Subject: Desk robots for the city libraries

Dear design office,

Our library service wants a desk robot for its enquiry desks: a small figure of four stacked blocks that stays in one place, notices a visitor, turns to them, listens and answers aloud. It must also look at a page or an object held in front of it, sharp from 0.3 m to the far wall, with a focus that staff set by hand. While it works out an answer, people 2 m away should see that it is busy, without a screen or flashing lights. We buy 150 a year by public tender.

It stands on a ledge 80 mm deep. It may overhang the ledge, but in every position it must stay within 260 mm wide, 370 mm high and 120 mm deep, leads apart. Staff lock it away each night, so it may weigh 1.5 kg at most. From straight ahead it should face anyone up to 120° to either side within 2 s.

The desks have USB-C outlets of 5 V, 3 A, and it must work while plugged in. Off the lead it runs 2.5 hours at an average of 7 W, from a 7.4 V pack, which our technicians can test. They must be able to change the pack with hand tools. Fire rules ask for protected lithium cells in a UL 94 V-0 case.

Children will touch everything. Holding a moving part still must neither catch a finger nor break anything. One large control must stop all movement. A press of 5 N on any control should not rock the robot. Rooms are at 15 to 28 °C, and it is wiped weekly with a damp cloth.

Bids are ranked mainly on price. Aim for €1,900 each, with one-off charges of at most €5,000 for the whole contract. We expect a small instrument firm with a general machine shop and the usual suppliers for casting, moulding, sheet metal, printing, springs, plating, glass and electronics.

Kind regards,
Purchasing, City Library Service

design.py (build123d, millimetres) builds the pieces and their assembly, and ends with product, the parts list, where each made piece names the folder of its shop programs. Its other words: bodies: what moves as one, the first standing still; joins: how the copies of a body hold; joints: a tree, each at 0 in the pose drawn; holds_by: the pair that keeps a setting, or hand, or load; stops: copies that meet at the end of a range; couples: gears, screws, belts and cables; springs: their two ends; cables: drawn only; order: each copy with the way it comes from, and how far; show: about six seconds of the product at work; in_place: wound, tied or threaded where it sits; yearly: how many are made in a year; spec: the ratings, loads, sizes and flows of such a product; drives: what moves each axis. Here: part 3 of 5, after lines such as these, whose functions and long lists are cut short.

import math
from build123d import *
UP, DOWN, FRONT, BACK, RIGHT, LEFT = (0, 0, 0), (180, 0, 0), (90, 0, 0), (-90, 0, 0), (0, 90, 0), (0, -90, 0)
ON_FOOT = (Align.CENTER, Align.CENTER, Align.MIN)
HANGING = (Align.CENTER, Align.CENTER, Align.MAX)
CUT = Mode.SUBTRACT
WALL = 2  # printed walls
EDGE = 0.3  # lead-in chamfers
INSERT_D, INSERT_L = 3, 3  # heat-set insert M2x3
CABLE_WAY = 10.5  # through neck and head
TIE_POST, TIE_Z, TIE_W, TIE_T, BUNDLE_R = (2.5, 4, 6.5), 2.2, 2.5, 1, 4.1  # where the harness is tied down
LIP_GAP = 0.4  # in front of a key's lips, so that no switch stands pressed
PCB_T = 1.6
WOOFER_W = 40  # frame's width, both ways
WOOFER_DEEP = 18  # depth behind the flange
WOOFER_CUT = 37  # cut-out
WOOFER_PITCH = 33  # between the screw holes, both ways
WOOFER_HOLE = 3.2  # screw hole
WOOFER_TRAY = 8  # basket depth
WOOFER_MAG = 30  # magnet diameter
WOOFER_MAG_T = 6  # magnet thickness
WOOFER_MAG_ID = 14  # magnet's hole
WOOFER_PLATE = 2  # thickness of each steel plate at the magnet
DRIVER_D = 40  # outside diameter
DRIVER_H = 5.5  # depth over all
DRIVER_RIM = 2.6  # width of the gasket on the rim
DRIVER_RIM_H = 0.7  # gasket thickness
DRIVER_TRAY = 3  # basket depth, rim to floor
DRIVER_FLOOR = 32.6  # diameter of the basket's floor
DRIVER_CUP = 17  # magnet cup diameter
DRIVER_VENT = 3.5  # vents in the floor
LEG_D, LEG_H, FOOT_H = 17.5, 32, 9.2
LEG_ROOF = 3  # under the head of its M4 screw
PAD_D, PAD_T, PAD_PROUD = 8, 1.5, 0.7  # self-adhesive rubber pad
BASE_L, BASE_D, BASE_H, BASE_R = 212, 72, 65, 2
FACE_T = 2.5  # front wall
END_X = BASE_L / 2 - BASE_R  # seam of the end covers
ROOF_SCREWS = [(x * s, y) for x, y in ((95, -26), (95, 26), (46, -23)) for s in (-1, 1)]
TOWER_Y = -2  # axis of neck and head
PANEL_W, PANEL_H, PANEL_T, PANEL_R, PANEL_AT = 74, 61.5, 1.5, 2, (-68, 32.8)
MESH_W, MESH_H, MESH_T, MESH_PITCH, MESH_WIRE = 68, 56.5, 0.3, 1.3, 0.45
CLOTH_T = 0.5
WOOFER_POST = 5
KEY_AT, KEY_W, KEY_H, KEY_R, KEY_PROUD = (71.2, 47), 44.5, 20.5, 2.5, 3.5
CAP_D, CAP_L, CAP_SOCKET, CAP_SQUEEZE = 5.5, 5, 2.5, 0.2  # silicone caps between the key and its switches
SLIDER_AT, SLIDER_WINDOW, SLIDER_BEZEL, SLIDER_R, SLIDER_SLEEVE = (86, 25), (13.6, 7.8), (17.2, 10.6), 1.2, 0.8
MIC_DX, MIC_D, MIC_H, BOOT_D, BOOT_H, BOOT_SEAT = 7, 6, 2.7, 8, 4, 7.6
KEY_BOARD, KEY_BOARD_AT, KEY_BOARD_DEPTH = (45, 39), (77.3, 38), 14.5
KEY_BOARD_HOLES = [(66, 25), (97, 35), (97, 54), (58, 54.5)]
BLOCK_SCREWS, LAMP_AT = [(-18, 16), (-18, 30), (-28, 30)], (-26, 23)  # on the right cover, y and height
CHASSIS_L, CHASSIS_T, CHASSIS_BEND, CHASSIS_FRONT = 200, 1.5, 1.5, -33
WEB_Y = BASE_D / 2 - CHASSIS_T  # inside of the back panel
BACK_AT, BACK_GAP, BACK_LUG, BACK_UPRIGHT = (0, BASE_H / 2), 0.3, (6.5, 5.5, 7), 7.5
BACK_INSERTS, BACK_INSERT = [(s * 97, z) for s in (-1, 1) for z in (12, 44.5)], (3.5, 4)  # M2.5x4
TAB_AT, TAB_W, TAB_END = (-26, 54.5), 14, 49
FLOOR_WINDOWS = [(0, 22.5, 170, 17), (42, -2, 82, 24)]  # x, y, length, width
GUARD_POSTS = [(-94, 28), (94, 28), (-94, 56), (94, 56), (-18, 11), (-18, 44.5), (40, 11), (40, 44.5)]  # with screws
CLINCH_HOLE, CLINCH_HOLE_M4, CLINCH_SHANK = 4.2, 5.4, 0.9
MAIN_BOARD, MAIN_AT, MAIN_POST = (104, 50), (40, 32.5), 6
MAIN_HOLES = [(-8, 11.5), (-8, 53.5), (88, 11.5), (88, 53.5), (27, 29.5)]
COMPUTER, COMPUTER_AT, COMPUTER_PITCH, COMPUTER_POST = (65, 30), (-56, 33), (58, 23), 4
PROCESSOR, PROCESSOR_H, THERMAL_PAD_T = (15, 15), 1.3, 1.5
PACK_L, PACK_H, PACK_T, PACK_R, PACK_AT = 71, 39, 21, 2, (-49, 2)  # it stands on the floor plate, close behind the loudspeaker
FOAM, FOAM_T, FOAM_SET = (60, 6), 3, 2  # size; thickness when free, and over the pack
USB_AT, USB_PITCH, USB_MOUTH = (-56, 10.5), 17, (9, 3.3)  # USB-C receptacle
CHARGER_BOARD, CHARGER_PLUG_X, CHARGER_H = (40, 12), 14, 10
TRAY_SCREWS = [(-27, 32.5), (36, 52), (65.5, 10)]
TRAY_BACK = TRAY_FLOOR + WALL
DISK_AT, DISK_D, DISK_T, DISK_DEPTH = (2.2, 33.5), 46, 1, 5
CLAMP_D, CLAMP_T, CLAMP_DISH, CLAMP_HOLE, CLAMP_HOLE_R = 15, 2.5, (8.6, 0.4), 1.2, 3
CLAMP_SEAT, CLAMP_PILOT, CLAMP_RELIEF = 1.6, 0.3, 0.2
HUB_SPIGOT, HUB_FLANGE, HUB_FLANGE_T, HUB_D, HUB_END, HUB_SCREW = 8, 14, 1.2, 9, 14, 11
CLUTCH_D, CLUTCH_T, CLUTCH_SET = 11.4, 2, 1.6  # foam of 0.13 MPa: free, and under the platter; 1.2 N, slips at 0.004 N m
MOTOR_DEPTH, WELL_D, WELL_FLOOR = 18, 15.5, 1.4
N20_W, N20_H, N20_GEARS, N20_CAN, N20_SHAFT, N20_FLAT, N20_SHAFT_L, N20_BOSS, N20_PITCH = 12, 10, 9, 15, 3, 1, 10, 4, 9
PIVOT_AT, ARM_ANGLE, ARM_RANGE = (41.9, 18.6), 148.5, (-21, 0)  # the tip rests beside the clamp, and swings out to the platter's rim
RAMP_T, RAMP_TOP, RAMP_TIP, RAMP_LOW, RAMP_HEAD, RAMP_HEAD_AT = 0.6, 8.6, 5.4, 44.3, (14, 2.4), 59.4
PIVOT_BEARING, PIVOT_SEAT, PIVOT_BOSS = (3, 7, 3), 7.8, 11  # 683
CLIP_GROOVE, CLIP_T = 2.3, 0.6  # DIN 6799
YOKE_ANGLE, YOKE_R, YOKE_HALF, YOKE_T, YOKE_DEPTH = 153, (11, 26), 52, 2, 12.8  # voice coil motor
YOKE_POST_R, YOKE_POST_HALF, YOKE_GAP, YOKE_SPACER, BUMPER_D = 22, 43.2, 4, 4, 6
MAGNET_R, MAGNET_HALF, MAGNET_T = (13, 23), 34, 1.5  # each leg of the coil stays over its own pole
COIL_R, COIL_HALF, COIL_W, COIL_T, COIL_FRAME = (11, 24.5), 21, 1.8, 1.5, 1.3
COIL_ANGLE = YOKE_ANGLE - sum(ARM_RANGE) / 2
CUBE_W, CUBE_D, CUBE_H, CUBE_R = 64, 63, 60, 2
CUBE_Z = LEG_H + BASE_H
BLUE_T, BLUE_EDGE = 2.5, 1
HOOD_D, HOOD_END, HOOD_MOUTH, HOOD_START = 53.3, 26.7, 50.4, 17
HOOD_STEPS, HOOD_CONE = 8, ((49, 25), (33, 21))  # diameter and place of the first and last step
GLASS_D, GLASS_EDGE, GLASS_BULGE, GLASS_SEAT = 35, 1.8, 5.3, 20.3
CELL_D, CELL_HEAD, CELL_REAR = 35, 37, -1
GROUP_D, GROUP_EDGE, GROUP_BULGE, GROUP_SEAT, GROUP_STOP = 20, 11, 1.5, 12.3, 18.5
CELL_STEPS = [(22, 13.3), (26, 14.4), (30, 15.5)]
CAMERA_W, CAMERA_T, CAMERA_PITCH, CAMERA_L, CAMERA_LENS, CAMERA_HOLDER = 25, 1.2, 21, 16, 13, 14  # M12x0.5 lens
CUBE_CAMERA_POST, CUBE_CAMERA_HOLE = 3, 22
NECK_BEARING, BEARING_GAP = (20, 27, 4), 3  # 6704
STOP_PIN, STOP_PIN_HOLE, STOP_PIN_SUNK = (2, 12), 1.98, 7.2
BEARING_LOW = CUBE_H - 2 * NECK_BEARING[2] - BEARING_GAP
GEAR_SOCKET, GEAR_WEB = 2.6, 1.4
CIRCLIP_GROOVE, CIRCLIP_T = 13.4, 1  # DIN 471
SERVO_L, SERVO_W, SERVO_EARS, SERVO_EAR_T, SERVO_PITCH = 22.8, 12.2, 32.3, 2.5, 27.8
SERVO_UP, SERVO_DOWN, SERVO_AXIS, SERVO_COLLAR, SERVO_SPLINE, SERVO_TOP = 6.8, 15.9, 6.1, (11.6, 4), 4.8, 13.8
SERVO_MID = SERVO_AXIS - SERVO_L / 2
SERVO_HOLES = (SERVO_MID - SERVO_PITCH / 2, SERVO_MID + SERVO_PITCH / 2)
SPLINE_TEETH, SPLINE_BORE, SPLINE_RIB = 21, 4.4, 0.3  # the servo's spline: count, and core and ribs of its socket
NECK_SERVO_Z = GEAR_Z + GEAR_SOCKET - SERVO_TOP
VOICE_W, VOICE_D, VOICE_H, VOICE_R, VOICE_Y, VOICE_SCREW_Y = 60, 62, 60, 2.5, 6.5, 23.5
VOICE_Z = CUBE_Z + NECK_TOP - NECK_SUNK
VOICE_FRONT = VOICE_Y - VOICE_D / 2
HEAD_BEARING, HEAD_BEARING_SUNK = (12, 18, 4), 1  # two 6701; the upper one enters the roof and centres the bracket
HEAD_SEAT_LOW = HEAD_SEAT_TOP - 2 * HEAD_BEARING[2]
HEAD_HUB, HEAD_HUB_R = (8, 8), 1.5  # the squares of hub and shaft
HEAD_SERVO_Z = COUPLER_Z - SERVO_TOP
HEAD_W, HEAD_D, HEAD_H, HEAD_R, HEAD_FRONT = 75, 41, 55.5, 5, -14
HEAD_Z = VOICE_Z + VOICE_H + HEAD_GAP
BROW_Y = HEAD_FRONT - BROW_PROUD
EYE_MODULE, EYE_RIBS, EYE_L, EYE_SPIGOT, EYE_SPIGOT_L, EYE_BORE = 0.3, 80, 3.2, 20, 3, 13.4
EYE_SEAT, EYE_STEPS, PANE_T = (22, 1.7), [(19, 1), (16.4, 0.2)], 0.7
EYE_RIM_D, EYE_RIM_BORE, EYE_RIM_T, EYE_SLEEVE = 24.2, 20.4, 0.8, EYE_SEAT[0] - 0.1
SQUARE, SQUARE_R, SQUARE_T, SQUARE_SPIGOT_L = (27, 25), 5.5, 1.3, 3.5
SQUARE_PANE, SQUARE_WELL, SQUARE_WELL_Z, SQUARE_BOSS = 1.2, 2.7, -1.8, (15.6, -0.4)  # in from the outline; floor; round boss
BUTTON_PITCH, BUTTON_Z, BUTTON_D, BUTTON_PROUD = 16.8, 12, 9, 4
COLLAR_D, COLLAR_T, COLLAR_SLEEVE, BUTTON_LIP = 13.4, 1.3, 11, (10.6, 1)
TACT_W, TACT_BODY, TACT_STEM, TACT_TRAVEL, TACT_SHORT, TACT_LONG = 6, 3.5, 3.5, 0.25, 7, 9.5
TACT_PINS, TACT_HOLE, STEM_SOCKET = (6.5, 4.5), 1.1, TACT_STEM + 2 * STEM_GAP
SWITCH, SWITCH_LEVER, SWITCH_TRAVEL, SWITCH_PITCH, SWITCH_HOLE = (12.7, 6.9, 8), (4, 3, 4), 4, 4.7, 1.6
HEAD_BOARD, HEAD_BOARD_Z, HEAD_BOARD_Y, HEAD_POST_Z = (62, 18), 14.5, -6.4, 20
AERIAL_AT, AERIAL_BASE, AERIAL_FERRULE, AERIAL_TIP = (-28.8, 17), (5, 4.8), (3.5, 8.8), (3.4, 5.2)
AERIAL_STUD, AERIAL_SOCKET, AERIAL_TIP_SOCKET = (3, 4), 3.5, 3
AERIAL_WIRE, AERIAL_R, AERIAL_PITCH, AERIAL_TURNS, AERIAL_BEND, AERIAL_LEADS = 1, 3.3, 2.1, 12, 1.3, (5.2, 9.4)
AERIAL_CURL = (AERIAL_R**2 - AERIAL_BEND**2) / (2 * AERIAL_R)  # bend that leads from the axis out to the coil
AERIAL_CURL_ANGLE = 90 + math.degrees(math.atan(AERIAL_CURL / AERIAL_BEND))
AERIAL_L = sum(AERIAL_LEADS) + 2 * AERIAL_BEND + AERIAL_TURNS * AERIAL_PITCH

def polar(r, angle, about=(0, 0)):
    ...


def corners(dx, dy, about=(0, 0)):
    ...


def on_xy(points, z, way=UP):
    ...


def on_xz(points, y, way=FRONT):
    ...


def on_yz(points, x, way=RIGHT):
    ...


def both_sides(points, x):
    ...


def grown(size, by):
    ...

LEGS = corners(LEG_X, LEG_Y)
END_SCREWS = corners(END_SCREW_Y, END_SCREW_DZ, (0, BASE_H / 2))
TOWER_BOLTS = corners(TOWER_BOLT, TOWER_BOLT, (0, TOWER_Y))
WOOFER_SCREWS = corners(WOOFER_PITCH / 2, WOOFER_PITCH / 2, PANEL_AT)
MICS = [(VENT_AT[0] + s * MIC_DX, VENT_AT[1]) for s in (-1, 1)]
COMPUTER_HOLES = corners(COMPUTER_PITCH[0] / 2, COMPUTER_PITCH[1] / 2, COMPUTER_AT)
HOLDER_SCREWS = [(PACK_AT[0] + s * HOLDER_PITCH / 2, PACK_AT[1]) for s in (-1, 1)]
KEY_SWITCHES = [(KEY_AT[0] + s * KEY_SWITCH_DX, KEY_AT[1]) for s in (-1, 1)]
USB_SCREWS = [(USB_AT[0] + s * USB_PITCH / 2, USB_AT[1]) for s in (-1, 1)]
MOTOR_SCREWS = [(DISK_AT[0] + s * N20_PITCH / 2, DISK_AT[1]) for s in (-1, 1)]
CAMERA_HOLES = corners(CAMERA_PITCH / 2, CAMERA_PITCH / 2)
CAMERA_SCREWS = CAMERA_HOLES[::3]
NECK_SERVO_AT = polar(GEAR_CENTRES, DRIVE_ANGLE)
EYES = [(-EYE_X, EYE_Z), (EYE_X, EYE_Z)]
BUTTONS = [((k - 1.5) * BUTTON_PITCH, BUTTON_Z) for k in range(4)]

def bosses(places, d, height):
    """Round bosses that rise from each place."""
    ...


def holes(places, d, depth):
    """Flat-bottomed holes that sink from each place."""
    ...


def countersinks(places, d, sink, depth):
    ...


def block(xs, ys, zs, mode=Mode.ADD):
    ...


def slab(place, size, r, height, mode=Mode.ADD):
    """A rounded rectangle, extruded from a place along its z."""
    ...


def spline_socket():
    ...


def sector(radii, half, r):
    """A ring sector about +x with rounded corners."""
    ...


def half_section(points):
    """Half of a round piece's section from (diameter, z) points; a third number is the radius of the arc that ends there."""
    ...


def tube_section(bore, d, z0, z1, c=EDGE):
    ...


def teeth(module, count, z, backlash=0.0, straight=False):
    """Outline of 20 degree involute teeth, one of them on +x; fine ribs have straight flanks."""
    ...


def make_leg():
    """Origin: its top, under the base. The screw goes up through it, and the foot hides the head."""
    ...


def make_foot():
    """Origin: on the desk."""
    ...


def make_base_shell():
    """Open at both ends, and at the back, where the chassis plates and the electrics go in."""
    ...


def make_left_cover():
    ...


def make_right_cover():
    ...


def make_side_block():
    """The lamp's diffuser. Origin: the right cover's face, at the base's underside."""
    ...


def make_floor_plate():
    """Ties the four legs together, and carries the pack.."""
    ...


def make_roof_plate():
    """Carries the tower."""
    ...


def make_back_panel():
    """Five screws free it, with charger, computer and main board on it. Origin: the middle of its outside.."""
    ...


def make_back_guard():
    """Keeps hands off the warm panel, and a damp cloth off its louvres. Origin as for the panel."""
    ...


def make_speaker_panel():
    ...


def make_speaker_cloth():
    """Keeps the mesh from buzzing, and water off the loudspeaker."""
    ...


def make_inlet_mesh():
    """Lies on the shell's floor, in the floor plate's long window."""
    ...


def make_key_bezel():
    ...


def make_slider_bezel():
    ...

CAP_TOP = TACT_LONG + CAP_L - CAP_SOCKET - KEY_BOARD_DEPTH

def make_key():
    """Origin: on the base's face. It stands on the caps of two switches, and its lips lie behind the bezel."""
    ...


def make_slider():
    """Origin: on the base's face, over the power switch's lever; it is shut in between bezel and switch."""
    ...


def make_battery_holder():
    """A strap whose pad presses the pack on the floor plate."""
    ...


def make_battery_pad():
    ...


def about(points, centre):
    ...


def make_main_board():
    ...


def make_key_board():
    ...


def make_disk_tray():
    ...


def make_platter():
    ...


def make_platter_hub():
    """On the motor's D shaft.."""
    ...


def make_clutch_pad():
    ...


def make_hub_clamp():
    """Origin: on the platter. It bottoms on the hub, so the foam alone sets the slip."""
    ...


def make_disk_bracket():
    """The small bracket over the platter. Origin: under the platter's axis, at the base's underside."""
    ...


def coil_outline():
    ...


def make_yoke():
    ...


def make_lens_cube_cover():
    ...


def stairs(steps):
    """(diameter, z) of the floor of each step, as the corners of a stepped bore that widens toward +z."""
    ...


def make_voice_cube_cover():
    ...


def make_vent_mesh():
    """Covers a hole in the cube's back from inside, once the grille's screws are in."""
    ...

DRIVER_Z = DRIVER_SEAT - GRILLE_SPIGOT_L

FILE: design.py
def make_head_hub():
    """Takes the servo's spline, which is too fine to print."""
    with BuildPart() as hub:
        slab(Location(), HEAD_HUB, HEAD_HUB_R, GEAR_SOCKET)
        spline_socket()
    return hub.part


def eye_ring_blank():
    tip = EYE_MODULE * (EYE_RIBS + 2)
    inside = stairs([(EYE_BORE, -EYE_SPIGOT_L), *EYE_STEPS[::-1], EYE_SEAT, (0, EYE_L)])
    return half_section([(EYE_SPIGOT - 2 * EDGE, -EYE_SPIGOT_L), (EYE_SPIGOT, EDGE - EYE_SPIGOT_L), (EYE_SPIGOT, 0), (tip, 0), (tip, EYE_L), *inside[::-1]])


def make_eye_ring():
    """Origin: on the brow."""
    with BuildPart() as ring:
        revolve(eye_ring_blank(), Axis.Z)
        extrude(teeth(EYE_MODULE, EYE_RIBS, -EYE_SPIGOT_L, straight=True), amount=EYE_SPIGOT_L + EYE_L, dir=(0, 0, 1), mode=Mode.INTERSECT)
    return ring.part


def make_eye_rim():
    """Holds the round window in the eye ring."""
    low, top = EYE_SEAT[1] + PANE_T + 0.1, EYE_L + EYE_RIM_T
    with BuildPart() as rim:
        revolve(half_section([(EYE_RIM_BORE, low), (EYE_SLEEVE, low), (EYE_SLEEVE, EYE_L), (EYE_RIM_D, EYE_L), (EYE_RIM_D, top - EDGE), (EYE_RIM_D - 2 * EDGE, top), (EYE_RIM_BORE + 2 * EDGE, top), (EYE_RIM_BORE, top - EDGE)]), Axis.Z)
    return rim.part


SQUARE_PANE_Z = SQUARE_T - PANE_T - 0.1


def make_square_bezel():
    """Origin: on the brow."""
    with BuildPart() as frame:
        slab(Location(), SQUARE, SQUARE_R, SQUARE_T)
        chamfer(frame.edges().group_by(Axis.Z)[-1], EDGE)
        slab(Location(), grown(SQUARE, -1), SQUARE_R - 1, -SQUARE_SPIGOT_L)
        slab(Pos(0, 0, SQUARE_PANE_Z), grown(SQUARE, -SQUARE_PANE), SQUARE_R - SQUARE_PANE, SQUARE_T, CUT)
        slab(Pos(0, 0, SQUARE_WELL_Z), grown(SQUARE, -SQUARE_WELL), SQUARE_R - SQUARE_WELL, SQUARE_T - SQUARE_WELL_Z, CUT)
        bosses([Pos(0, 0, SQUARE_WELL_Z)], SQUARE_BOSS[0], SQUARE_BOSS[1] - SQUARE_WELL_Z)
        holes([Location()], EYE_BORE, SQUARE_SPIGOT_L)
    return frame.part


def make_collar():
    """Origin: on the head's face."""
    bore = BUTTON_D + 0.1
    with BuildPart() as collar:
        revolve(half_section([(bore, -WALL), (COLLAR_SLEEVE - 2 * EDGE, -WALL), (COLLAR_SLEEVE, EDGE - WALL), (COLLAR_SLEEVE, 0), (COLLAR_D, 0), (COLLAR_D, COLLAR_T - 1),
                              (COLLAR_D - 2, COLLAR_T, -1), (bore + 1, COLLAR_T), (bore, COLLAR_T - 0.5)]), Axis.Z)
    return collar.part


BUTTON_SOCKET = HEAD_FRONT - HEAD_BOARD_Y + TACT_SHORT  # top of the switch's stem, from the head's face


def make_button():
    """Origin: on the head's face. It sits on its switch's stem; the lip lies behind the collar."""
    lip = -WALL - LIP_GAP
    back = lip - BUTTON_LIP[1]
    with BuildPart() as button:
        revolve(half_section([(0, BUTTON_SOCKET), (STEM_SOCKET, BUTTON_SOCKET), (STEM_SOCKET, back), (BUTTON_LIP[0], back), (BUTTON_LIP[0], lip), (BUTTON_D, lip),
                              (BUTTON_D, BUTTON_PROUD - 0.4), (BUTTON_D - 0.8, BUTTON_PROUD), (0, BUTTON_PROUD)]), Axis.Z)
    return button.part


def make_aerial_base():
    """Origin: on the head's roof."""
    (d0, z0), (d1, z1), (stud, length), wire = AERIAL_BASE, AERIAL_FERRULE, AERIAL_STUD, AERIAL_WIRE + 0.1
    with BuildPart() as base:
        revolve(half_section([(0, -length), (stud - 0.7, -length), (stud, 0.35 - length), (stud, -1), (stud - 0.7, -1), (stud - 0.7, 0), (d0, 0), (d0, z0 - EDGE), (d0 - 2 * EDGE, z0),
                              (d1, z0), (d1, z1 - EDGE), (d1 - 2 * EDGE, z1), (wire, z1), (wire, z1 - AERIAL_SOCKET), (0, z1 - AERIAL_SOCKET)]), Axis.Z)
    return base.part


def make_aerial_tip():
    """Origin: the wire's end."""
    (d, length), wire, low = AERIAL_TIP, AERIAL_WIRE + 0.1, -AERIAL_TIP_SOCKET
    with BuildPart() as tip:
        revolve(half_section([(0, 0), (wire, 0), (wire, low), (d - 1.2, low), (d, low + 0.6), (d, low + length - EDGE), (d - 2 * EDGE, low + length), (0, low + length)]), Axis.Z)
    return tip.part


def make_aerial_coil():
    """A wire that rises on the axis, curls out to the coil, and comes back to the axis above it."""
    level, rise = AERIAL_LEADS[0] + AERIAL_BEND, AERIAL_TURNS * AERIAL_PITCH
    meets = AERIAL_CURL_ANGLE - 90
    lower = [(0, 0, AERIAL_LEADS[0] * k / 4) for k in range(4)]
    lower += [(x, 0, z) for x, z in (polar(AERIAL_BEND, 180 - a, (AERIAL_BEND, AERIAL_LEADS[0])) for a in (0, 30, 60))]
    lower += [(*polar(AERIAL_CURL, AERIAL_CURL_ANGLE * k / 4 - 90, (AERIAL_BEND, AERIAL_CURL)), level) for k in range(4)]
    coil = [(*polar(AERIAL_R, meets + 30 * k), level + rise * k / (12 * AERIAL_TURNS)) for k in range(12 * AERIAL_TURNS + 1)]
    upper = [(*polar(math.hypot(x, y), 2 * meets - math.degrees(math.atan2(y, x))), 2 * level + rise - z) for x, y, z in lower[:3:-1]]
    upper += [(0, 0, AERIAL_L - AERIAL_LEADS[1] * k / 7) for k in range(6, -1, -1)]
    with BuildPart() as aerial:
        with BuildLine() as path:
            Spline(*lower, *coil, *upper, tangents=((0, 0, 1), (0, 0, 1)))
        with BuildSketch():
            Circle(AERIAL_WIRE / 2)
        sweep(path=path.line)
    return aerial.part


# ================================================================ bought parts
def shank(d, length, top):
    return [(0, -length), (0.78 * d, -length), (d, 0.11 * d - length), (d, top)]


def hex_socket(z, across, depth):
    with BuildSketch(Plane.XY.offset(z)) as socket:
        RegularPolygon(across / 2, 6, major_radius=False)
    extrude(socket.sketch, amount=-depth, mode=CUT)


def make_socket_screw(d, length):
    """ISO 4762"""
    head, key = {1.6: (3, 1.5), 2: (3.8, 1.5), 3: (5.5, 2.5), 4: (7, 3)}[d]
    with BuildPart() as screw:
        revolve(half_section([*shank(d, length, 0), (head, 0), (head, 0.9 * d), (head - 0.2 * d, d), (0, d)]), Axis.Z)
        hex_socket(d, key, 0.55 * d)
    return screw.part

def make_sunk_screw(d, length):
    """ISO 10642"""
    head = 2.24 * d
    with BuildPart() as screw:
        revolve(half_section([*shank(d, length, (d - head) / 2), (head, 0), (0, 0)]), Axis.Z)
        hex_socket(0, {2: 1.3, 2.5: 1.5}[d], 0.55 * d)
    return screw.part


def make_pan_screw(d, length, tapping=False):
    """ISO 7045, or its thread-forming kind"""
    head, high = (1.9 * d, 0.83 * d) if tapping else (2 * d, 0.8 * d)
    stem = [(0, -length), (0.2 * d, -length), (d, 0.8 * d - length), (d, 0)] if tapping else shank(d, length, 0)
    with BuildPart() as screw:
        revolve(half_section([*stem, (head, 0), (head, high / 2), (head - high, high, -high / 2), (0, high)]), Axis.Z)
        with Locations(Pos(0, 0, high), Location((0, 0, high), (0, 0, 90))):
            Box(d, 0.22 * d, 0.5 * high, align=HANGING, mode=CUT)
    return screw.part


def make_set_screw(d, length):
    """ISO 4026"""
    with BuildPart() as screw:
        revolve(half_section([*shank(d, length, 0), (0, 0)]), Axis.Z)
        hex_socket(0, 0.45 * d, 0.7 * d)
    return screw.part


def make_sleeve(bore, d, z0, z1):
    with BuildPart() as sleeve:
        revolve(half_section([(bore, z0), (d, z0), (d, z1), (bore, z1)]), Axis.Z)
    return sleeve.part


def make_clinch_nut(d):
    body, high, hole = (7.9, 2, CLINCH_HOLE_M4) if d == 4 else (6.3, 1.5, CLINCH_HOLE)
    with BuildPart() as nut:
        revolve(half_section([(d, -CLINCH_SHANK), (hole, -CLINCH_SHANK), (hole, 0), (body, 0), (body, high), (d, high)]), Axis.Z)
    return nut.part


def make_switch_cap():
    with BuildPart() as cap:
        Cylinder(CAP_D / 2, CAP_L, align=HANGING)
        chamfer(cap.edges().group_by(Axis.Z)[-1], EDGE)
        countersinks([Location((0, 0, -CAP_L), DOWN)], TACT_STEM - CAP_SQUEEZE, TACT_STEM + 1, CAP_SOCKET)
    return cap.part


def make_thermal_pad():
    with BuildPart() as pad:
        Box(*PROCESSOR, THERMAL_PAD_T, align=ON_FOOT)
    return pad.part


def make_dowel():
    d, length = STOP_PIN
    with BuildPart() as pin:
        Cylinder(d / 2, length, align=ON_FOOT)
        chamfer(pin.edges().filter_by(GeomType.CIRCLE), 0.2)
    return pin.part


def make_inner_ring(bore, d, width):
    with BuildPart() as ring:
        revolve(tube_section(bore, bore + 0.32 * (d - bore), 0, width, 0.03 * width), Axis.Z)
    return ring.part


def make_outer_ring(bore, d, width):
    shield, land, c = bore + 0.32 * (d - bore) + 0.2, d - 0.4 * (d - bore), 0.05 * width
    with BuildPart() as ring:
        revolve(half_section([(shield, 0.3), (land, 0.3), (land, 0), (d - 2 * c, 0), (d, c), (d, width - c), (d - 2 * c, width), (land, width), (land, width - 0.3), (shield, width - 0.3)]), Axis.Z)
    return ring.part


def make_circlip():
    inner, lug, back, gap, wide = CIRCLIP_GROOVE / 2, 3.5, 2.1, 3.3, 3.4
    across = (gap + wide) / 2
    with BuildPart() as ring:
        with BuildSketch():
            with Locations((0, 0.2 * back)):
                Circle(inner + 0.8 * back)
            with Locations((-across, -0.6 * inner), (across, -0.6 * inner)):
                Rectangle(wide, inner + lug, align=(Align.CENTER, Align.MAX))
            Circle(inner + lug, mode=Mode.INTERSECT)
            Circle(inner, mode=CUT)
            Rectangle(gap, inner + 2 * lug, align=(Align.CENTER, Align.MAX), mode=CUT)
            with Locations((-across, -7.8), (across, -7.8)):
                Circle(0.85, mode=CUT)
        extrude(amount=CIRCLIP_T)
    return ring.part


def make_e_clip():
    with BuildPart() as clip:
        with BuildSketch():
            Circle(3)
            Circle(CLIP_GROOVE / 2, mode=CUT)
            Rectangle(4, 0.85 * CLIP_GROOVE, align=(Align.MIN, Align.CENTER), mode=CUT)
        extrude(amount=CLIP_T)
    return clip.part


def make_cable_tie():
    """Round the harness and its post, drawn tight and cut off."""
    post = (-CABLE_WAY / 2 - TIE_POST[0], TIE_POST[1] / 2)
    touch = polar(BUNDLE_R, math.degrees(math.atan2(post[1], post[0]) - math.acos(BUNDLE_R / math.hypot(*post))))
    with BuildSketch(Plane.XY) as loop:
        Circle(BUNDLE_R)
        Polygon(touch, post, (post[0], -post[1]), (touch[0], -touch[1]), align=None)
    with BuildPart() as tie:
        with BuildSketch(Plane.XY.offset(TIE_Z)):
            offset(loop.sketch, amount=TIE_T)
            add(loop.sketch, mode=CUT)
        extrude(amount=TIE_W)
        with Locations((post[0] - TIE_T, 0, TIE_Z + TIE_W / 2)):
            Box(3.5, 4, 4.5, align=(Align.MAX, Align.CENTER, Align.CENTER))
    return tie.part


def make_foot_pad():
    with BuildPart() as pad:
        Cone(0.42 * PAD_D, PAD_D / 2, PAD_T, align=HANGING)
    return pad.part


def make_mesh():
    with BuildPart() as mesh:
        Box(MESH_W, MESH_H, MESH_T, align=ON_FOOT)
        Box(MESH_W - 1, MESH_H - 1, MESH_T, align=ON_FOOT, mode=CUT)
        with GridLocations(MESH_PITCH, 0, int((MESH_W - 1) / MESH_PITCH), 1):
            Box(MESH_WIRE, MESH_H, 0.45 * MESH_T, align=ON_FOOT)
        with Locations((0, 0, MESH_T)):
            with GridLocations(0, MESH_PITCH, 1, int((MESH_H - 1) / MESH_PITCH)):
                Box(MESH_W, MESH_WIRE, 0.45 * MESH_T, align=HANGING)
    return mesh.part


def make_lens(d, edge, bulge):
    """Plano-convex; its flat on z = 0."""
    with BuildPart() as lens:
        revolve(half_section([(0, 0), (d, 0), (d, edge), (0, edge + bulge, -lens_radius(d, bulge))]), Axis.Z)
    return lens.part


def lens_radius(d, bulge):
    return (d**2 / 4 + bulge**2) / (2 * bulge)


def lens_flat(d, edge, bulge, seat, aperture):
    """Where a lens's flat lies when its curved face rests on the edge of an aperture."""
    r = lens_radius(d, bulge)
    return seat - edge - bulge + r - math.sqrt(r**2 - aperture**2 / 4)


GLASS_Z = lens_flat(GLASS_D, GLASS_EDGE, GLASS_BULGE, GLASS_SEAT, HOOD_CONE[1][0])
GROUP_Z = lens_flat(GROUP_D, GROUP_EDGE, GROUP_BULGE, GROUP_SEAT, GROUP_STOP)


def make_lens_cell():
    inside = stairs([(GROUP_STOP, CELL_REAR), (GROUP_D, GROUP_Z), (GROUP_STOP, GROUP_SEAT), *CELL_STEPS, (GLASS_D, GLASS_Z), (0, GLASS_SEAT)])
    outside = [(CELL_D - 2 * EDGE, CELL_REAR), (CELL_D, CELL_REAR + EDGE), (CELL_D, HOOD_START), (CELL_HEAD, HOOD_START), (CELL_HEAD, GLASS_SEAT)]
    with BuildPart() as cell:
        revolve(half_section(outside + inside[::-1]), Axis.Z)
    return cell.part


def make_round_window():
    with BuildPart() as pane:
        Cylinder(EYE_SEAT[0] / 2 - 0.2, PANE_T, align=ON_FOOT)
    return pane.part


def make_square_window():
    with BuildPart() as pane:
        slab(Location(), grown(SQUARE, -SQUARE_PANE - 0.2), SQUARE_R - SQUARE_PANE, PANE_T)
    return pane.part


CAMERA_PLUG, SENSOR_PLUG, CAMERA_HOLDER_H = (0, -8, -CAMERA_T - 3), (0, -CAMERA_W / 2, -CAMERA_T - 1.5), 5


def camera_board():
    with BuildPart() as board:
        slab(Location(), (CAMERA_W, CAMERA_W), 2, -CAMERA_T)
        holes(on_xy(CAMERA_HOLES, 0), 2.2, CAMERA_T)
        slab(Location(), (CAMERA_HOLDER, CAMERA_HOLDER), 1, CAMERA_HOLDER_H)
    return board.part


def make_camera():
    """Board, holder and M12 lens. Origin: the board's front."""
    front, low = CAMERA_L - 1.4, CAMERA_HOLDER_H
    with BuildPart() as camera:
        add(camera_board())
        revolve(half_section([(0, low), (CAMERA_LENS - 1, low), (CAMERA_LENS - 1, 10), (CAMERA_LENS, 10), (CAMERA_LENS, front + 0.6), (CAMERA_LENS - 1.5, front + 0.6), (9.5, front), (0, CAMERA_L, -9)]), Axis.Z)
        slab(Pos(CAMERA_PLUG), (7, 4), 0.3, 3)
    return camera.part


def make_sensor_board():
    """A camera without a lens: the sensor lies in a black shroud, and the plug is at the lower edge. Origin: the board's front."""
    with BuildPart() as board:
        add(camera_board())
        slab(Pos(0, 0, 1), grown((CAMERA_HOLDER, CAMERA_HOLDER), -1), 0.5, CAMERA_HOLDER_H, CUT)
        with Locations(SENSOR_PLUG):
            Box(7, 5, 3, align=(Align.CENTER, Align.MIN, Align.CENTER))
    return board.part


SERVO_LEAD = (SERVO_AXIS, 0, 4 - SERVO_DOWN)


def make_servo_case():
    """Origin: on the output's axis, under the ears."""
    top = SERVO_UP + SERVO_COLLAR[1]
    with BuildPart() as case:
        slab(Pos(SERVO_MID, 0, -SERVO_DOWN), (SERVO_L, SERVO_W), 0.6, SERVO_UP + SERVO_DOWN)
        slab(Pos(SERVO_MID, 0), (SERVO_EARS, SERVO_W), 1, SERVO_EAR_T)
        holes(on_xy([(x, 0) for x in SERVO_HOLES], SERVO_EAR_T), 2.1, SERVO_EAR_T)
        bosses([Pos(0, 0, SERVO_UP)], *SERVO_COLLAR)
        bosses([Pos(-6.6, 0, SERVO_UP)], 5.6, SERVO_COLLAR[1])
        holes([Pos(0, 0, top)], SERVO_SPLINE + 0.1, 2)
        with Locations(SERVO_LEAD):
            Box(3, 3.9, 1.7, mode=CUT)
    return case.part


def make_servo_output():
    with BuildPart() as output:
        bosses([Location((0, 0, SERVO_TOP), DOWN)], SERVO_SPLINE, SERVO_TOP - SERVO_UP - SERVO_COLLAR[1] + 2)
        with Locations((0, 0, SERVO_TOP)):
            with PolarLocations(SERVO_SPLINE / 2, SPLINE_TEETH):
                Box(0.48, SPLINE_RIB, GEAR_SOCKET, align=HANGING, mode=CUT)
        holes([Pos(0, 0, SERVO_TOP)], 2, 4)
    return output.part


def make_disk_motor():
    """N20 gear motor. Origin: the gearbox's front."""
    end = -N20_GEARS - N20_CAN
    with BuildPart() as motor:
        Box(N20_W, N20_H, 1.5, align=HANGING)
        with Locations((0, 0, 1 - N20_GEARS)):
            Box(N20_W, N20_H, 1, align=HANGING)
        bosses(on_xy([(4.9, -3.9), (-4.9, 3.9)], 0.5 - N20_GEARS), 2, N20_GEARS - 1)
        bosses([Pos(-1.8, -1.8, 0.8 - N20_GEARS)], 5.8, 3.2)
        bosses([Location()], N20_BOSS, 0.8)
        holes([Pos(0, 0, 1)], N20_SHAFT + 0.06, 3)
        holes(on_xy(about(MOTOR_SCREWS, DISK_AT), 0), 1.6, 2)
        with BuildSketch(Plane.XY.offset(-N20_GEARS)):
            Circle(N20_W / 2)
            Rectangle(N20_W + 1, N20_H, mode=Mode.INTERSECT)
        extrude(amount=-N20_CAN)
        bosses([Location((0, 0, end), DOWN)], 5, 1)
        with Locations((-4, 0, end), (4, 0, end)):
            Box(0.4, 1.8, 3, align=HANGING)
    return motor.part


def make_disk_motor_shaft():
    with BuildPart() as shaft:
        bosses([Pos(0, 0, -4.5)], N20_SHAFT, N20_SHAFT_L + 4.5)
        block((-2, 2), (N20_FLAT, 2), (1, N20_SHAFT_L), CUT)
        with BuildSketch(Plane.XY.offset(-4.5)):  # the last gear
            Circle(3.3)
            with PolarLocations(3.5, 22):
                Rectangle(0.9, 0.5)
        extrude(amount=2.8)
    return shaft.part


def make_coil_magnet():
    """Grade N35, two poles side by side."""
    with BuildPart() as magnet:
        extrude(sector(MAGNET_R, MAGNET_HALF, 1), amount=MAGNET_T, dir=(0, 0, 1))
    return magnet.part


def make_voice_coil():
    with BuildPart() as coil:
        with BuildSketch():
            add(coil_outline())
            with BuildSketch(mode=CUT):
                add(coil_outline())
                offset(amount=-COIL_W)
        extrude(amount=COIL_T)
    return coil.part


def make_woofer_frame():
    a, b = WOOFER_CUT / 2 - 1.5, min(WOOFER_MAG / 2 + 3, WOOFER_CUT / 2 - 2)
    with BuildPart() as frame:
        with BuildSketch(Plane.XZ):  # 0.8 mm sheet, pressed to a bowl
            with BuildLine():
                Polyline((0, -WOOFER_TRAY), (b, -WOOFER_TRAY), (a + 0.9, 0), (a + 0.9, 0.8), (a, 0.8), (b - 0.9, -WOOFER_TRAY + 0.8), (0, -WOOFER_TRAY + 0.8), close=True)
            make_face()
        revolve(axis=Axis.Z)
        with PolarLocations((a + b) / 2, 4):
            with Locations((0, 0, -WOOFER_TRAY * 0.48)):
                Box(12, WOOFER_CUT * 0.42, WOOFER_TRAY * 0.5, mode=Mode.SUBTRACT)  # windows behind the cone
        with BuildSketch():
            with BuildSketch(mode=Mode.PRIVATE) as rounds:
                Circle(WOOFER_W / 2)
                with GridLocations(WOOFER_PITCH, WOOFER_PITCH, 2, 2):
                    Circle(WOOFER_HOLE)
            make_hull(rounds.sketch.edges())
            Circle(a, mode=Mode.SUBTRACT)
            with GridLocations(WOOFER_PITCH, WOOFER_PITCH, 2, 2):
                Circle(WOOFER_HOLE / 2, mode=Mode.SUBTRACT)
        extrude(amount=0.8)
        with Locations((0, 0, -WOOFER_TRAY), (0, 0, -WOOFER_TRAY - WOOFER_PLATE - WOOFER_MAG_T)):
            Cylinder(WOOFER_MAG / 2 - 1, WOOFER_PLATE, align=(Align.CENTER, Align.CENTER, Align.MAX))
        with Locations((0, 0, -WOOFER_TRAY)):
            Cylinder(WOOFER_MAG_ID / 2 - 2, WOOFER_DEEP - WOOFER_TRAY, align=(Align.CENTER, Align.CENTER, Align.MAX))  # the pole
    return frame.part


def make_woofer_magnet():
    with BuildPart() as magnet:
        with Locations((0, 0, -WOOFER_TRAY - WOOFER_PLATE)):
            Cylinder(WOOFER_MAG / 2, WOOFER_MAG_T, align=(Align.CENTER, Align.CENTER, Align.MAX))
            Cylinder(WOOFER_MAG_ID / 2, WOOFER_MAG_T, align=(Align.CENTER, Align.CENTER, Align.MAX), mode=Mode.SUBTRACT)
        chamfer(magnet.edges().filter_by(GeomType.CIRCLE), 0.5)
    return magnet.part


def make_woofer_cone():
    a, c, low, roll = WOOFER_CUT / 2 - 1.5, WOOFER_MAG_ID / 2 - 1.4, -WOOFER_TRAY + 2.5, 0.08 * WOOFER_W
    with BuildPart() as cone:
        with BuildSketch(Plane.XZ):  # edge, half-round roll, cone and dust cap: one curve drawn twice, 0.4 mm apart
            with BuildLine():
                for z in (0.8, 1.2):
                    Line((a + 1.5, z), (a - 0.5, z))
                    ThreePointArc((a - 0.5, z), (a - 0.5 - roll / 2, z + 0.35 * roll), (a - 0.5 - roll, z))
                    Line((a - 0.5 - roll, z), (c, low + z))
                    ThreePointArc((c, low + z), (c / 2, low + z + 0.26 * c), (0, low + z + 0.35 * c))
                Line((a + 1.5, 0.8), (a + 1.5, 1.2))
                Line((0, low + 0.35 * c + 0.8), (0, low + 0.35 * c + 1.2))
            make_face()
        revolve(axis=Axis.Z)
        with BuildSketch(Plane.XY.offset(0.8)):  # the card ring that holds the edge down
            Circle(WOOFER_W / 2 - 0.5)
            Circle(a + 0.5, mode=Mode.SUBTRACT)
            with GridLocations(WOOFER_PITCH, WOOFER_PITCH, 2, 2):
                Circle(WOOFER_HOLE, mode=Mode.SUBTRACT)
        extrude(amount=1.2)
    return cone.part


def make_woofer_terminals():
    inner = WOOFER_MAG / 2 - 0.9
    long = min(WOOFER_CUT / 2 - 0.8, WOOFER_MAG / 2 + 8) - inner  # so that the tags pass the cut-out
    with BuildPart() as terminals:
        with Locations((0, -inner, -WOOFER_TRAY)):
            Box(10, 2.8, 1, align=(Align.CENTER, Align.MAX, Align.MAX))  # fibre board under the bowl's floor
        with Locations((-3, -inner, -WOOFER_TRAY - 1), (3, -inner, -WOOFER_TRAY - 1)):
            Box(2.4, long, 0.5, align=(Align.CENTER, Align.MAX, Align.MAX))
    return terminals.part


def make_driver_basket():
    a, b, g = DRIVER_D / 2 - DRIVER_RIM - 0.8, DRIVER_FLOOR / 2, -DRIVER_RIM_H
    with BuildPart() as basket:
        with BuildSketch(Plane.XZ):  # 0.5 mm sheet, pressed to a tray with a flat rim
            with BuildLine():
                Polyline((0, -DRIVER_TRAY), (b, -DRIVER_TRAY), (a, g), (DRIVER_D / 2, g), (DRIVER_D / 2, g - 0.5), (a + 0.5, g - 0.5), (b + 0.4, -DRIVER_TRAY - 0.5), (0, -DRIVER_TRAY - 0.5), close=True)
            make_face()
        revolve(axis=Axis.Z)
        with PolarLocations((DRIVER_CUP + DRIVER_FLOOR) / 4, 6):
            Cylinder(DRIVER_VENT / 2, 100, mode=Mode.SUBTRACT)
        with Locations((0, 0, -DRIVER_H)):
            Cylinder(DRIVER_CUP / 2, DRIVER_H - DRIVER_TRAY, align=(Align.CENTER, Align.CENTER, Align.MIN))  # the magnet in its cup
        fillet(basket.edges().group_by(Axis.Z)[0], 0.5)
    return basket.part


def make_driver_cone():
    a, g, c = DRIVER_D / 2 - DRIVER_RIM, -DRIVER_RIM_H, DRIVER_CUP * 0.36
    roll, low = 0.07 * DRIVER_D, -DRIVER_TRAY + 0.6
    with BuildPart() as cone:
        with BuildSketch(Plane.XZ):  # rim, roll, cone and dome: one curve drawn twice, 0.25 mm apart
            with BuildLine():
                for up in (0, 0.25):
                    Line((a - 0.02, g + up), (a - 0.8, g + up))
                    ThreePointArc((a - 0.8, g + up), (a - 0.8 - roll / 2, g + up + 0.1 * roll), (a - 0.8 - roll, g + up))
                    Line((a - 0.8 - roll, g + up), (c, low + up))
                    ThreePointArc((c, low + up), (c / 2, low + up + 0.19 * c), (0, low + up + 0.25 * c))
                Line((a - 0.02, g), (a - 0.02, g + 0.25))
                Line((0, low + 0.25 * c), (0, low + 0.25 * c + 0.25))
            make_face()
        revolve(axis=Axis.Z)
    return cone.part


def make_driver_gasket():
    with BuildPart() as gasket:
        Cylinder(DRIVER_D / 2, DRIVER_RIM_H, align=(Align.CENTER, Align.CENTER, Align.MAX))
        Cylinder(DRIVER_D / 2 - DRIVER_RIM, DRIVER_RIM_H, align=(Align.CENTER, Align.CENTER, Align.MAX), mode=Mode.SUBTRACT)
    return gasket.part


def make_driver_terminals():
    wide = (DRIVER_FLOOR - DRIVER_CUP) / 2 - 0.6
    with BuildPart() as terminals:
        with Locations((0, -(DRIVER_FLOOR + DRIVER_CUP) / 4, -DRIVER_TRAY - 0.5)):
            Box(DRIVER_CUP * 0.38, wide, 0.6, align=(Align.CENTER, Align.CENTER, Align.MAX))
        with Locations((-DRIVER_CUP * 0.1, -(DRIVER_FLOOR + DRIVER_CUP) / 4, -DRIVER_TRAY - 1.1), (DRIVER_CUP * 0.1, -(DRIVER_FLOOR + DRIVER_CUP) / 4, -DRIVER_TRAY - 1.1)):
            Cylinder(min(wide, DRIVER_CUP * 0.2) * 0.4, 0.2, align=(Align.CENTER, Align.CENTER, Align.MAX))  # solder
    return terminals.part


def make_microphone():
    with BuildPart() as capsule:
        Cylinder(MIC_D / 2, MIC_H, align=ON_FOOT)
        holes([Pos(0, 0, MIC_H)], 0.8, 0.5)
        bosses(on_xy([(-1.1, 0), (1.1, 0)], 0, DOWN), 1.3, 0.2)
    return capsule.part


def make_microphone_boot():
    with BuildPart() as boot:
        revolve(half_section([(MIC_D - 0.1, 0), (BOOT_D, 0), (BOOT_D, BOOT_H), (MIC_D - 1.5, BOOT_H), (MIC_D - 1.5, MIC_H), (MIC_D - 0.1, MIC_H)]), Axis.Z)
    return boot.part


def make_tact_body(pins):
    """pins: legs through the board, kinked so that they hold until soldered; without, feet for surface mount."""
    side, pin = TACT_W / 2, TACT_PINS[0] / 2
    leg = [(side - 0.3, 1), (side - 0.3, 1.3), (side + 0.7, 1.3), (side + 0.7, 0.3), (side + 1.5, 0.3), (side + 1.5, 0), (side + 0.4, 0), (side + 0.4, 1)]
    if pins:
        leg = [(side - 0.3, 1), (side - 0.3, 1.3), (pin + 0.15, 1.3), (pin + 0.15, 0), (side + 0.5, -1), (pin + 0.15, -2), (pin + 0.1, -3.5),
               (pin - 0.1, -3.5), (pin - 0.15, -2), (side + 0.2, -1), (pin - 0.15, 0), (pin - 0.15, 1)]
    with BuildPart() as body:
        Box(TACT_W, TACT_W, TACT_BODY - 0.4, align=ON_FOOT)
        Box(TACT_W - 0.3, TACT_W - 0.3, TACT_BODY, align=ON_FOOT)
        bosses(on_xy(corners(0.38 * TACT_W, 0.38 * TACT_W), TACT_BODY), 0.14 * TACT_W, 0.2)
        holes([Pos(0, 0, TACT_BODY)], TACT_STEM + 0.2, 1.3)
        with BuildSketch(*[Plane.XZ.offset(s * TACT_PINS[1] / 2) for s in (-1, 1)]):
            with BuildLine():
                Polyline(*leg, close=True)
            make_face()
            mirror(about=Plane.YZ)
        extrude(amount=0.35, both=True)
    return body.part


def make_tact_stem(height):
    with BuildPart() as stem:
        bosses([Pos(0, 0, TACT_BODY - 0.8)], TACT_STEM, height - TACT_BODY + 0.8)
        chamfer(stem.edges().group_by(Axis.Z)[-1], 0.15)
    return stem.part


def make_switch_body():
    with BuildPart() as body:
        Box(*grown(SWITCH, -0.2), SWITCH[2], align=ON_FOOT)
        with Locations((0, 0, SWITCH[2])):
            Box(*SWITCH[:2], SWITCH[2] - 0.8, align=HANGING)
            Box(SWITCH_LEVER[0] + SWITCH_TRAVEL + 0.2, SWITCH_LEVER[1] + 0.2, 1, align=HANGING, mode=CUT)
        with GridLocations(SWITCH_PITCH, 0, 3, 1):
            Box(1.2, 0.4, 3.2, align=HANGING)
    return body.part


def make_switch_lever():
    with BuildPart() as lever:
        with Locations((-SWITCH_TRAVEL / 2, 0, SWITCH[2] - 0.95)):
            Box(*SWITCH_LEVER[:2], SWITCH_LEVER[2] + 0.95, align=ON_FOOT)
    return lever.part


def make_led():
    with BuildPart() as led:
        revolve(half_section([(0, 0), (5.8, 0), (5.8, 1), (5, 1), (5, 6.1), (0, 8.6, -2.5)]), Axis.Z)
        with GridLocations(2.54, 0, 2, 1):
            Box(0.5, 0.5, 4, align=HANGING)
    return led.part


def make_pack():
    """Two 18650 cells in series, with their board and thermistor, in a welded flame-retardant case. Origin: its underside."""
    with BuildPart() as pack:
        Box(PACK_L, PACK_T, PACK_H, align=ON_FOOT)
        fillet(pack.edges(), PACK_R)
    return pack.part


def make_charger():
    """Origin: on the inside of the panel; the receptacle reaches through it."""
    with BuildPart() as charger:
        slab(Location(), (USB_PITCH + 6, 9), 2, 4)
        slab(Pos(0, 0, 4), CHARGER_BOARD, 1, PCB_T)
        for s in (-1, 1):  # plugs of pack and main board
            slab(Pos(s * CHARGER_PLUG_X, 0, 4), (9, 8), 0.5, CHARGER_H - 4)
        for inset, z, mode in ((0, 0, Mode.ADD), (0.3, 4, CUT)):
            with BuildSketch(Plane.XY.offset(z)):
                SlotOverall(*grown(USB_MOUTH, -inset))
            extrude(amount=-CHASSIS_T - z, mode=mode)
        block((-3.3, 3.3), (-0.35, 0.35), (-0.5, 4))
        holes(on_xy(about(USB_SCREWS, USB_AT), 4), 2, 4)
    return charger.part


COMPUTER_PLUGS = {"power": (14, -5), "lens": (-21, 10.5), "eye 1": (-13, 10.5), "eye 2": (-5, 10.5), "aerial": (3, 10.5), "mic 1": (11, 10.5), "mic 2": (19, 10.5)}


def make_computer():
    """The processor is on its underside."""
    with BuildPart() as computer:
        slab(Location(), COMPUTER, 3, PCB_T)
        holes(on_xy(about(COMPUTER_HOLES, COMPUTER_AT), PCB_T), 2.75, PCB_T)
        slab(Location(), PROCESSOR, 0.3, -PROCESSOR_H)
        for x, y, *size in ((-14, -4, 11, 13), (-1, 1, 8, 4)):  # flash, radio
            slab(Pos(x, y, PCB_T), size, 0.3, 1.4)
        for name, at in COMPUTER_PLUGS.items():
            slab(Pos(*at, PCB_T), {"power": (14, 4), "aerial": (3, 3)}.get(name, (6, 4)), 0.3, 4)
    return computer.part


# ================================================================ places
BASE = Pos(0, 0, LEG_H)
FACE = BASE * Location((0, -BASE_D / 2, 0), FRONT)
PIVOT = FACE * Pos(*PIVOT_AT)
ARM = PIVOT * Rot(0, 0, ARM_ANGLE)
COIL = PIVOT * Rot(0, 0, COIL_ANGLE)
CUBE = Pos(0, TOWER_Y, CUBE_Z)
LENS = CUBE * Location((0, -CUBE_D / 2 - BLUE_T, CUBE_H / 2), FRONT)
SENSOR = LENS * Pos(0, 0, -BLUE_T - WALL - CUBE_CAMERA_POST)
NECK_SERVO = CUBE * Pos(*NECK_SERVO_AT, NECK_SERVO_Z)
VOICE = Pos(0, TOWER_Y, VOICE_Z)
GRILLE = VOICE * Location((0, VOICE_FRONT, VOICE_H / 2), FRONT)
DRIVER = GRILLE * Pos(0, 0, DRIVER_Z)
HEAD_SERVO = VOICE * Pos(0, 0, HEAD_SERVO_Z)
HEAD = Pos(0, TOWER_Y, HEAD_Z)
AERIAL = HEAD * Pos(*AERIAL_AT, HEAD_H)
AERIAL_ROOT = AERIAL_FERRULE[1] - AERIAL_SOCKET
EYE_PLACES = [HEAD * p for p in on_xz(EYES, BROW_Y)]
HEAD_CAMERAS = [p * Pos(0, 0, -CAMERA_L) for p in EYE_PLACES]
BUTTON_PLACES = [HEAD * p for p in on_xz(BUTTONS, HEAD_FRONT)]
TACT_PLACES = [HEAD * p for p in on_xz(BUTTONS, HEAD_BOARD_Y)]
HEAD_PCB = HEAD * Location((0, HEAD_BOARD_Y + PCB_T, HEAD_BOARD_Z), FRONT)
KEY_PCB = FACE * Pos(*KEY_BOARD_AT, -KEY_BOARD_DEPTH - PCB_T)
MAIN_Y = BASE_D / 2 - MAIN_POST
MAIN_PCB = BASE * Location((MAIN_AT[0], MAIN_Y, MAIN_AT[1]), FRONT)
COMPUTER_Y = BASE_D / 2 - COMPUTER_POST
COMPUTER_PLACE = BASE * Location((COMPUTER_AT[0], COMPUTER_Y, COMPUTER_AT[1]), FRONT)
PACK = BASE * Pos(*PACK_AT, WALL + CHASSIS_T)
CHARGER = BASE * Location((USB_AT[0], WEB_Y, USB_AT[1]), FRONT)
LAMP = BASE * Location((END_X - 1, *LAMP_AT), RIGHT)
WOOFER = FACE * Pos(*PANEL_AT, -FACE_T - WOOFER_POST - 0.8) * Rot(0, 0, 180)
YOKE_BACK = YOKE_DEPTH + 2 * YOKE_T + YOKE_GAP

# Middles of the plugs on the boards, in each board's own plane
MAIN_PLUGS = {"supply": (-45, -11.5), "woofer": (-46, 1), "platter": (-3, -19.5), "coil": (6, -19.5), "lamp": (20.5, -19.5), "keys": (35, -19.5), "computer": (31, -11.5),
              "neck": (-38, 20), "head": (-25, 20), "voice": (-38, 12.5), "buttons": (-27, 12.5)}
KEY_PLUG, HEAD_PLUG, PLUG_H, SUPPLY_H = (8.5, -3), (0, 4.5), 6, 16

if __name__ == "__main__":
    insert, cover_screw = make_sleeve(2, INSERT_D, -INSERT_L, 0), make_sunk_screw(2, 5)
    plate_screw, board_screw = make_pan_screw(2, 4), make_pan_screw(2.5, 5)
    tapping_screw, ear_screw = make_pan_screw(2, 6, tapping=True), make_pan_screw(2, 8, tapping=True)
    leg, foot, pad, leg_screw, leg_nut = make_leg(), make_foot(), make_foot_pad(), make_socket_screw(4, 10), make_clinch_nut(4)
    roof_nut, roof_screw, tower_nut, tower_screw = make_clinch_nut(2.5), make_sunk_screw(2.5, 6), make_clinch_nut(3), make_socket_screw(3, 8)
    standoff, short_standoff = make_sleeve(2.5, CLINCH_HOLE, 0, MAIN_POST), make_sleeve(2.5, CLINCH_HOLE, 0, COMPUTER_POST)
    holder_screw, key_switch, key_stem, switch_cap = make_sunk_screw(2.5, 8), make_tact_body(pins=True), make_tact_stem(TACT_LONG), make_switch_cap()
    woofer_screw, boot, microphone = make_pan_screw(2.5, 6, tapping=True), make_microphone_boot(), make_microphone()
    small_screw, yoke, yoke_screw = make_socket_screw(1.6, 3), make_yoke(), make_pan_screw(2, 12, tapping=True)
    yoke_spacer, bumper = make_sleeve(2.2, YOKE_SPACER, 0, YOKE_GAP), make_sleeve(YOKE_SPACER, BUMPER_D, 0, YOKE_GAP)
    pivot_inner, pivot_outer = make_inner_ring(*PIVOT_BEARING), make_outer_ring(*PIVOT_BEARING)
    neck_inner, neck_outer = make_inner_ring(*NECK_BEARING), make_outer_ring(*NECK_BEARING)
    head_inner, head_outer = make_inner_ring(*HEAD_BEARING), make_outer_ring(*HEAD_BEARING)
    cube_cover, voice_cover = make_lens_cube_cover(), make_voice_cube_cover()
    barrel_screw, housing_screw, socket_screw = make_socket_screw(2, 8), make_pan_screw(2, 16), make_socket_screw(2, 6)
    servo_case, servo_output, camera = make_servo_case(), make_servo_output(), make_camera()
    collar, button, tact_body, tact_stem = make_collar(), make_button(), make_tact_body(pins=False), make_tact_stem(TACT_SHORT)
    pivot_bearings = [PIVOT * Pos(0, 0, -PIVOT_SEAT - k * PIVOT_BEARING[2]) for k in (1, 2)]
    neck_bearings = [CUBE * Pos(0, 0, z) for z in (BEARING_LOW, CUBE_H - NECK_BEARING[2])]
    head_bearings = [VOICE * Pos(0, 0, HEAD_SEAT_LOW + k * HEAD_BEARING[2]) for k in (0, 1)]
    ears = on_xy([(x, 0) for x in SERVO_HOLES], 0, DOWN)
    camera_screws = on_xy(CAMERA_SCREWS, -CAMERA_T, DOWN)
    chassis_roof, back_insert, tie = BASE_H - WALL - CHASSIS_T, make_sleeve(2.5, BACK_INSERT[0], -BACK_INSERT[1], 0), make_cable_tie()
    vent_mesh = make_vent_mesh()

    assembly = Compound(children=[
        BASE * make_base_shell(),  # Base shell-1
        *[BASE * p * insert for p in both_sides(END_SCREWS, END_X)],  # Base insert
        BASE * make_left_cover(),  # Left cover-1
        BASE * make_right_cover(),  # Right cover-1
        *[BASE * p * cover_screw for p in both_sides(END_SCREWS, BASE_L / 2)],  # Base cover screw
        BASE * Pos(BASE_L / 2, 0, 0) * make_side_block(),  # Side block-1
        *[BASE * p * tapping_screw for p in on_yz(BLOCK_SCREWS, END_X, LEFT)],  # Block screw
        LAMP * make_led(),  # Side lamp-1
        *[BASE * p * leg for p in on_xy(LEGS, 0)],  # Leg
        *[BASE * p * leg_screw for p in on_xy(LEGS, -LEG_ROOF, DOWN)],  # Leg screw
        *[p * foot for p in on_xy(LEGS, 0)],  # Foot
        *[p * pad for p in on_xy(LEGS, PAD_T)],  # Foot pad
        FACE * Pos(*PANEL_AT, -MESH_T - CLOTH_T) * make_speaker_cloth(),  # Speaker cloth-1
        FACE * Pos(*PANEL_AT, -MESH_T) * make_mesh(),  # Speaker mesh-1
        FACE * Pos(*PANEL_AT) * make_speaker_panel(),  # Speaker panel-1
        WOOFER * make_woofer_frame(),  # Main speaker frame-1
        WOOFER * make_woofer_magnet(),  # Main speaker magnet-1
        WOOFER * make_woofer_cone(),  # Main speaker cone-1
        WOOFER * make_woofer_terminals(),  # Main speaker terminals-1
        *[WOOFER * p * woofer_screw for p in on_xy(about(WOOFER_SCREWS, PANEL_AT), 0, DOWN)],  # Speaker screw

        *[FACE * p * boot for p in on_xy(MICS, -FACE_T - BOOT_H)],  # Microphone boot
        *[FACE * p * microphone for p in on_xy(MICS, -FACE_T - BOOT_H)],  # Microphone
        FACE * Pos(*KEY_AT) * make_key_bezel(),  # Key bezel-1
        FACE * Pos(*KEY_AT) * make_key(),  # Key-1
        FACE * Pos(*SLIDER_AT) * make_slider_bezel(),  # Slider bezel-1
        FACE * Pos(SLIDER_AT[0] - SWITCH_TRAVEL / 2, SLIDER_AT[1]) * make_slider(),  # Slider-1
        KEY_PCB * make_key_board(),  # Key board-1
        *[FACE * p * key_switch for p in on_xy(KEY_SWITCHES, -KEY_BOARD_DEPTH)],  # Key switch
        *[FACE * p * key_stem for p in on_xy(KEY_SWITCHES, -KEY_BOARD_DEPTH)],  # Key switch stem
        *[FACE * p * switch_cap for p in on_xy(KEY_SWITCHES, CAP_TOP)],  # Key switch cap
        FACE * Pos(*SLIDER_AT, -KEY_BOARD_DEPTH) * make_switch_body(),  # Power switch-1
        FACE * Pos(*SLIDER_AT, -KEY_BOARD_DEPTH) * make_switch_lever(),  # Power switch lever-1
        *[FACE * p * tapping_screw for p in on_xy(KEY_BOARD_HOLES, -KEY_BOARD_DEPTH - PCB_T, DOWN)],  # Key board screw
        BASE * Pos(0, 0, WALL) * make_floor_plate(),  # Floor plate-1
        BASE * Pos(*FLOOR_WINDOWS[0][:2], WALL) * make_inlet_mesh(),  # Inlet mesh-1
        BASE * make_roof_plate(),  # Roof plate-1
        *[BASE * p * leg_nut for p in on_xy(LEGS, WALL + CHASSIS_T)],  # Leg nut
        *[BASE * p * roof_nut for p in on_xy(ROOF_SCREWS, chassis_roof, DOWN) + on_xz([TAB_AT], WEB_Y - CHASSIS_T)],  # Roof nut
        *[BASE * p * tower_nut for p in on_xy(TOWER_BOLTS, chassis_roof, DOWN)],  # Tower nut
        *[BASE * p * roof_screw for p in on_xy(ROOF_SCREWS, BASE_H)],  # Roof screw
        BASE * Location((BACK_AT[0], BASE_D / 2, BACK_AT[1]), FRONT) * make_back_panel(),  # Back panel-1
        BASE * Location((BACK_AT[0], BASE_D / 2, BACK_AT[1]), FRONT) * make_back_guard(),  # Back guard-1
        *[BASE * p * tapping_screw for p in on_xz(GUARD_POSTS, WEB_Y)],  # Guard screw
        *[BASE * p * back_insert for p in on_xz(BACK_INSERTS, WEB_Y, BACK)],  # Back insert
        *[BASE * p * board_screw for p in on_xz([*BACK_INSERTS, TAB_AT], BASE_D / 2, BACK)],  # Back screw
        *[BASE * p * standoff for p in on_xz(MAIN_HOLES, BASE_D / 2)],  # Board standoff
        MAIN_PCB * make_main_board(),  # Main board-1
        *[BASE * p * board_screw for p in on_xz(MAIN_HOLES, MAIN_Y - PCB_T)],  # Board screw
        *[BASE * p * short_standoff for p in on_xz(COMPUTER_HOLES, BASE_D / 2)],  # Computer standoff
        BASE * Location((COMPUTER_AT[0], WEB_Y, COMPUTER_AT[1]), FRONT) * make_thermal_pad(),  # Thermal pad-1
        COMPUTER_PLACE * make_computer(),  # Computer-1
        *[BASE * p * board_screw for p in on_xz(COMPUTER_HOLES, COMPUTER_Y - PCB_T)],  # Board screw
        PACK * Pos(0, 0, PACK_H + FOAM_SET - FOAM_T) * make_battery_pad(),  # Battery pad-1
        PACK * make_pack(),  # Battery-1
        PACK * make_battery_holder(),  # Battery holder-1
        *[BASE * p * back_insert for p in on_xy(HOLDER_SCREWS, WALL + CHASSIS_T, DOWN)],  # Holder insert
        *[BASE * p * holder_screw for p in on_xy(HOLDER_SCREWS, 0, DOWN)],  # Holder screw
        CHARGER * make_charger(),  # Charger-1
        *[BASE * p * plate_screw for p in on_xz(USB_SCREWS, BASE_D / 2, BACK)],  # Charger screw
        FACE * make_disk_tray(),  # Disk tray-1
        *[FACE * p * tapping_screw for p in on_xy(TRAY_SCREWS, -TRAY_BACK, DOWN)],  # Tray screw
        FACE * Pos(*DISK_AT, -MOTOR_DEPTH) * make_disk_motor(),  # Disk motor-1
        FACE * Pos(*DISK_AT, -MOTOR_DEPTH) * make_disk_motor_shaft(),  # Disk motor shaft-1
        *[FACE * p * small_screw for p in on_xy(MOTOR_SCREWS, WELL_FLOOR - MOTOR_DEPTH)],  # Small screw
        FACE * Pos(*DISK_AT) * make_platter_hub(),  # Platter hub-1
        FACE * Location((DISK_AT[0], DISK_AT[1] + N20_FLAT + 3, -HUB_SCREW), BACK) * make_set_screw(2, 3),  # Hub set screw-1
        FACE * Pos(*DISK_AT, -DISK_DEPTH - DISK_T - CLUTCH_T) * make_clutch_pad(),  # Clutch pad-1
        FACE * Pos(*DISK_AT, -DISK_DEPTH - DISK_T) * make_platter(),  # Platter-1
        FACE * Pos(*DISK_AT, -DISK_DEPTH) * make_hub_clamp(),  # Hub clamp-1
        FACE * Pos(*DISK_AT, CLAMP_T - CLAMP_SEAT - DISK_DEPTH) * small_screw,  # Small screw-3
        FACE * Pos(DISK_AT[0], 0, -FACE_T - RAMP_T) * make_disk_bracket(),  # Disk bracket-1
        *[p * pivot_inner for p in pivot_bearings],  # Pivot inner ring
        *[p * pivot_outer for p in pivot_bearings],  # Pivot outer ring
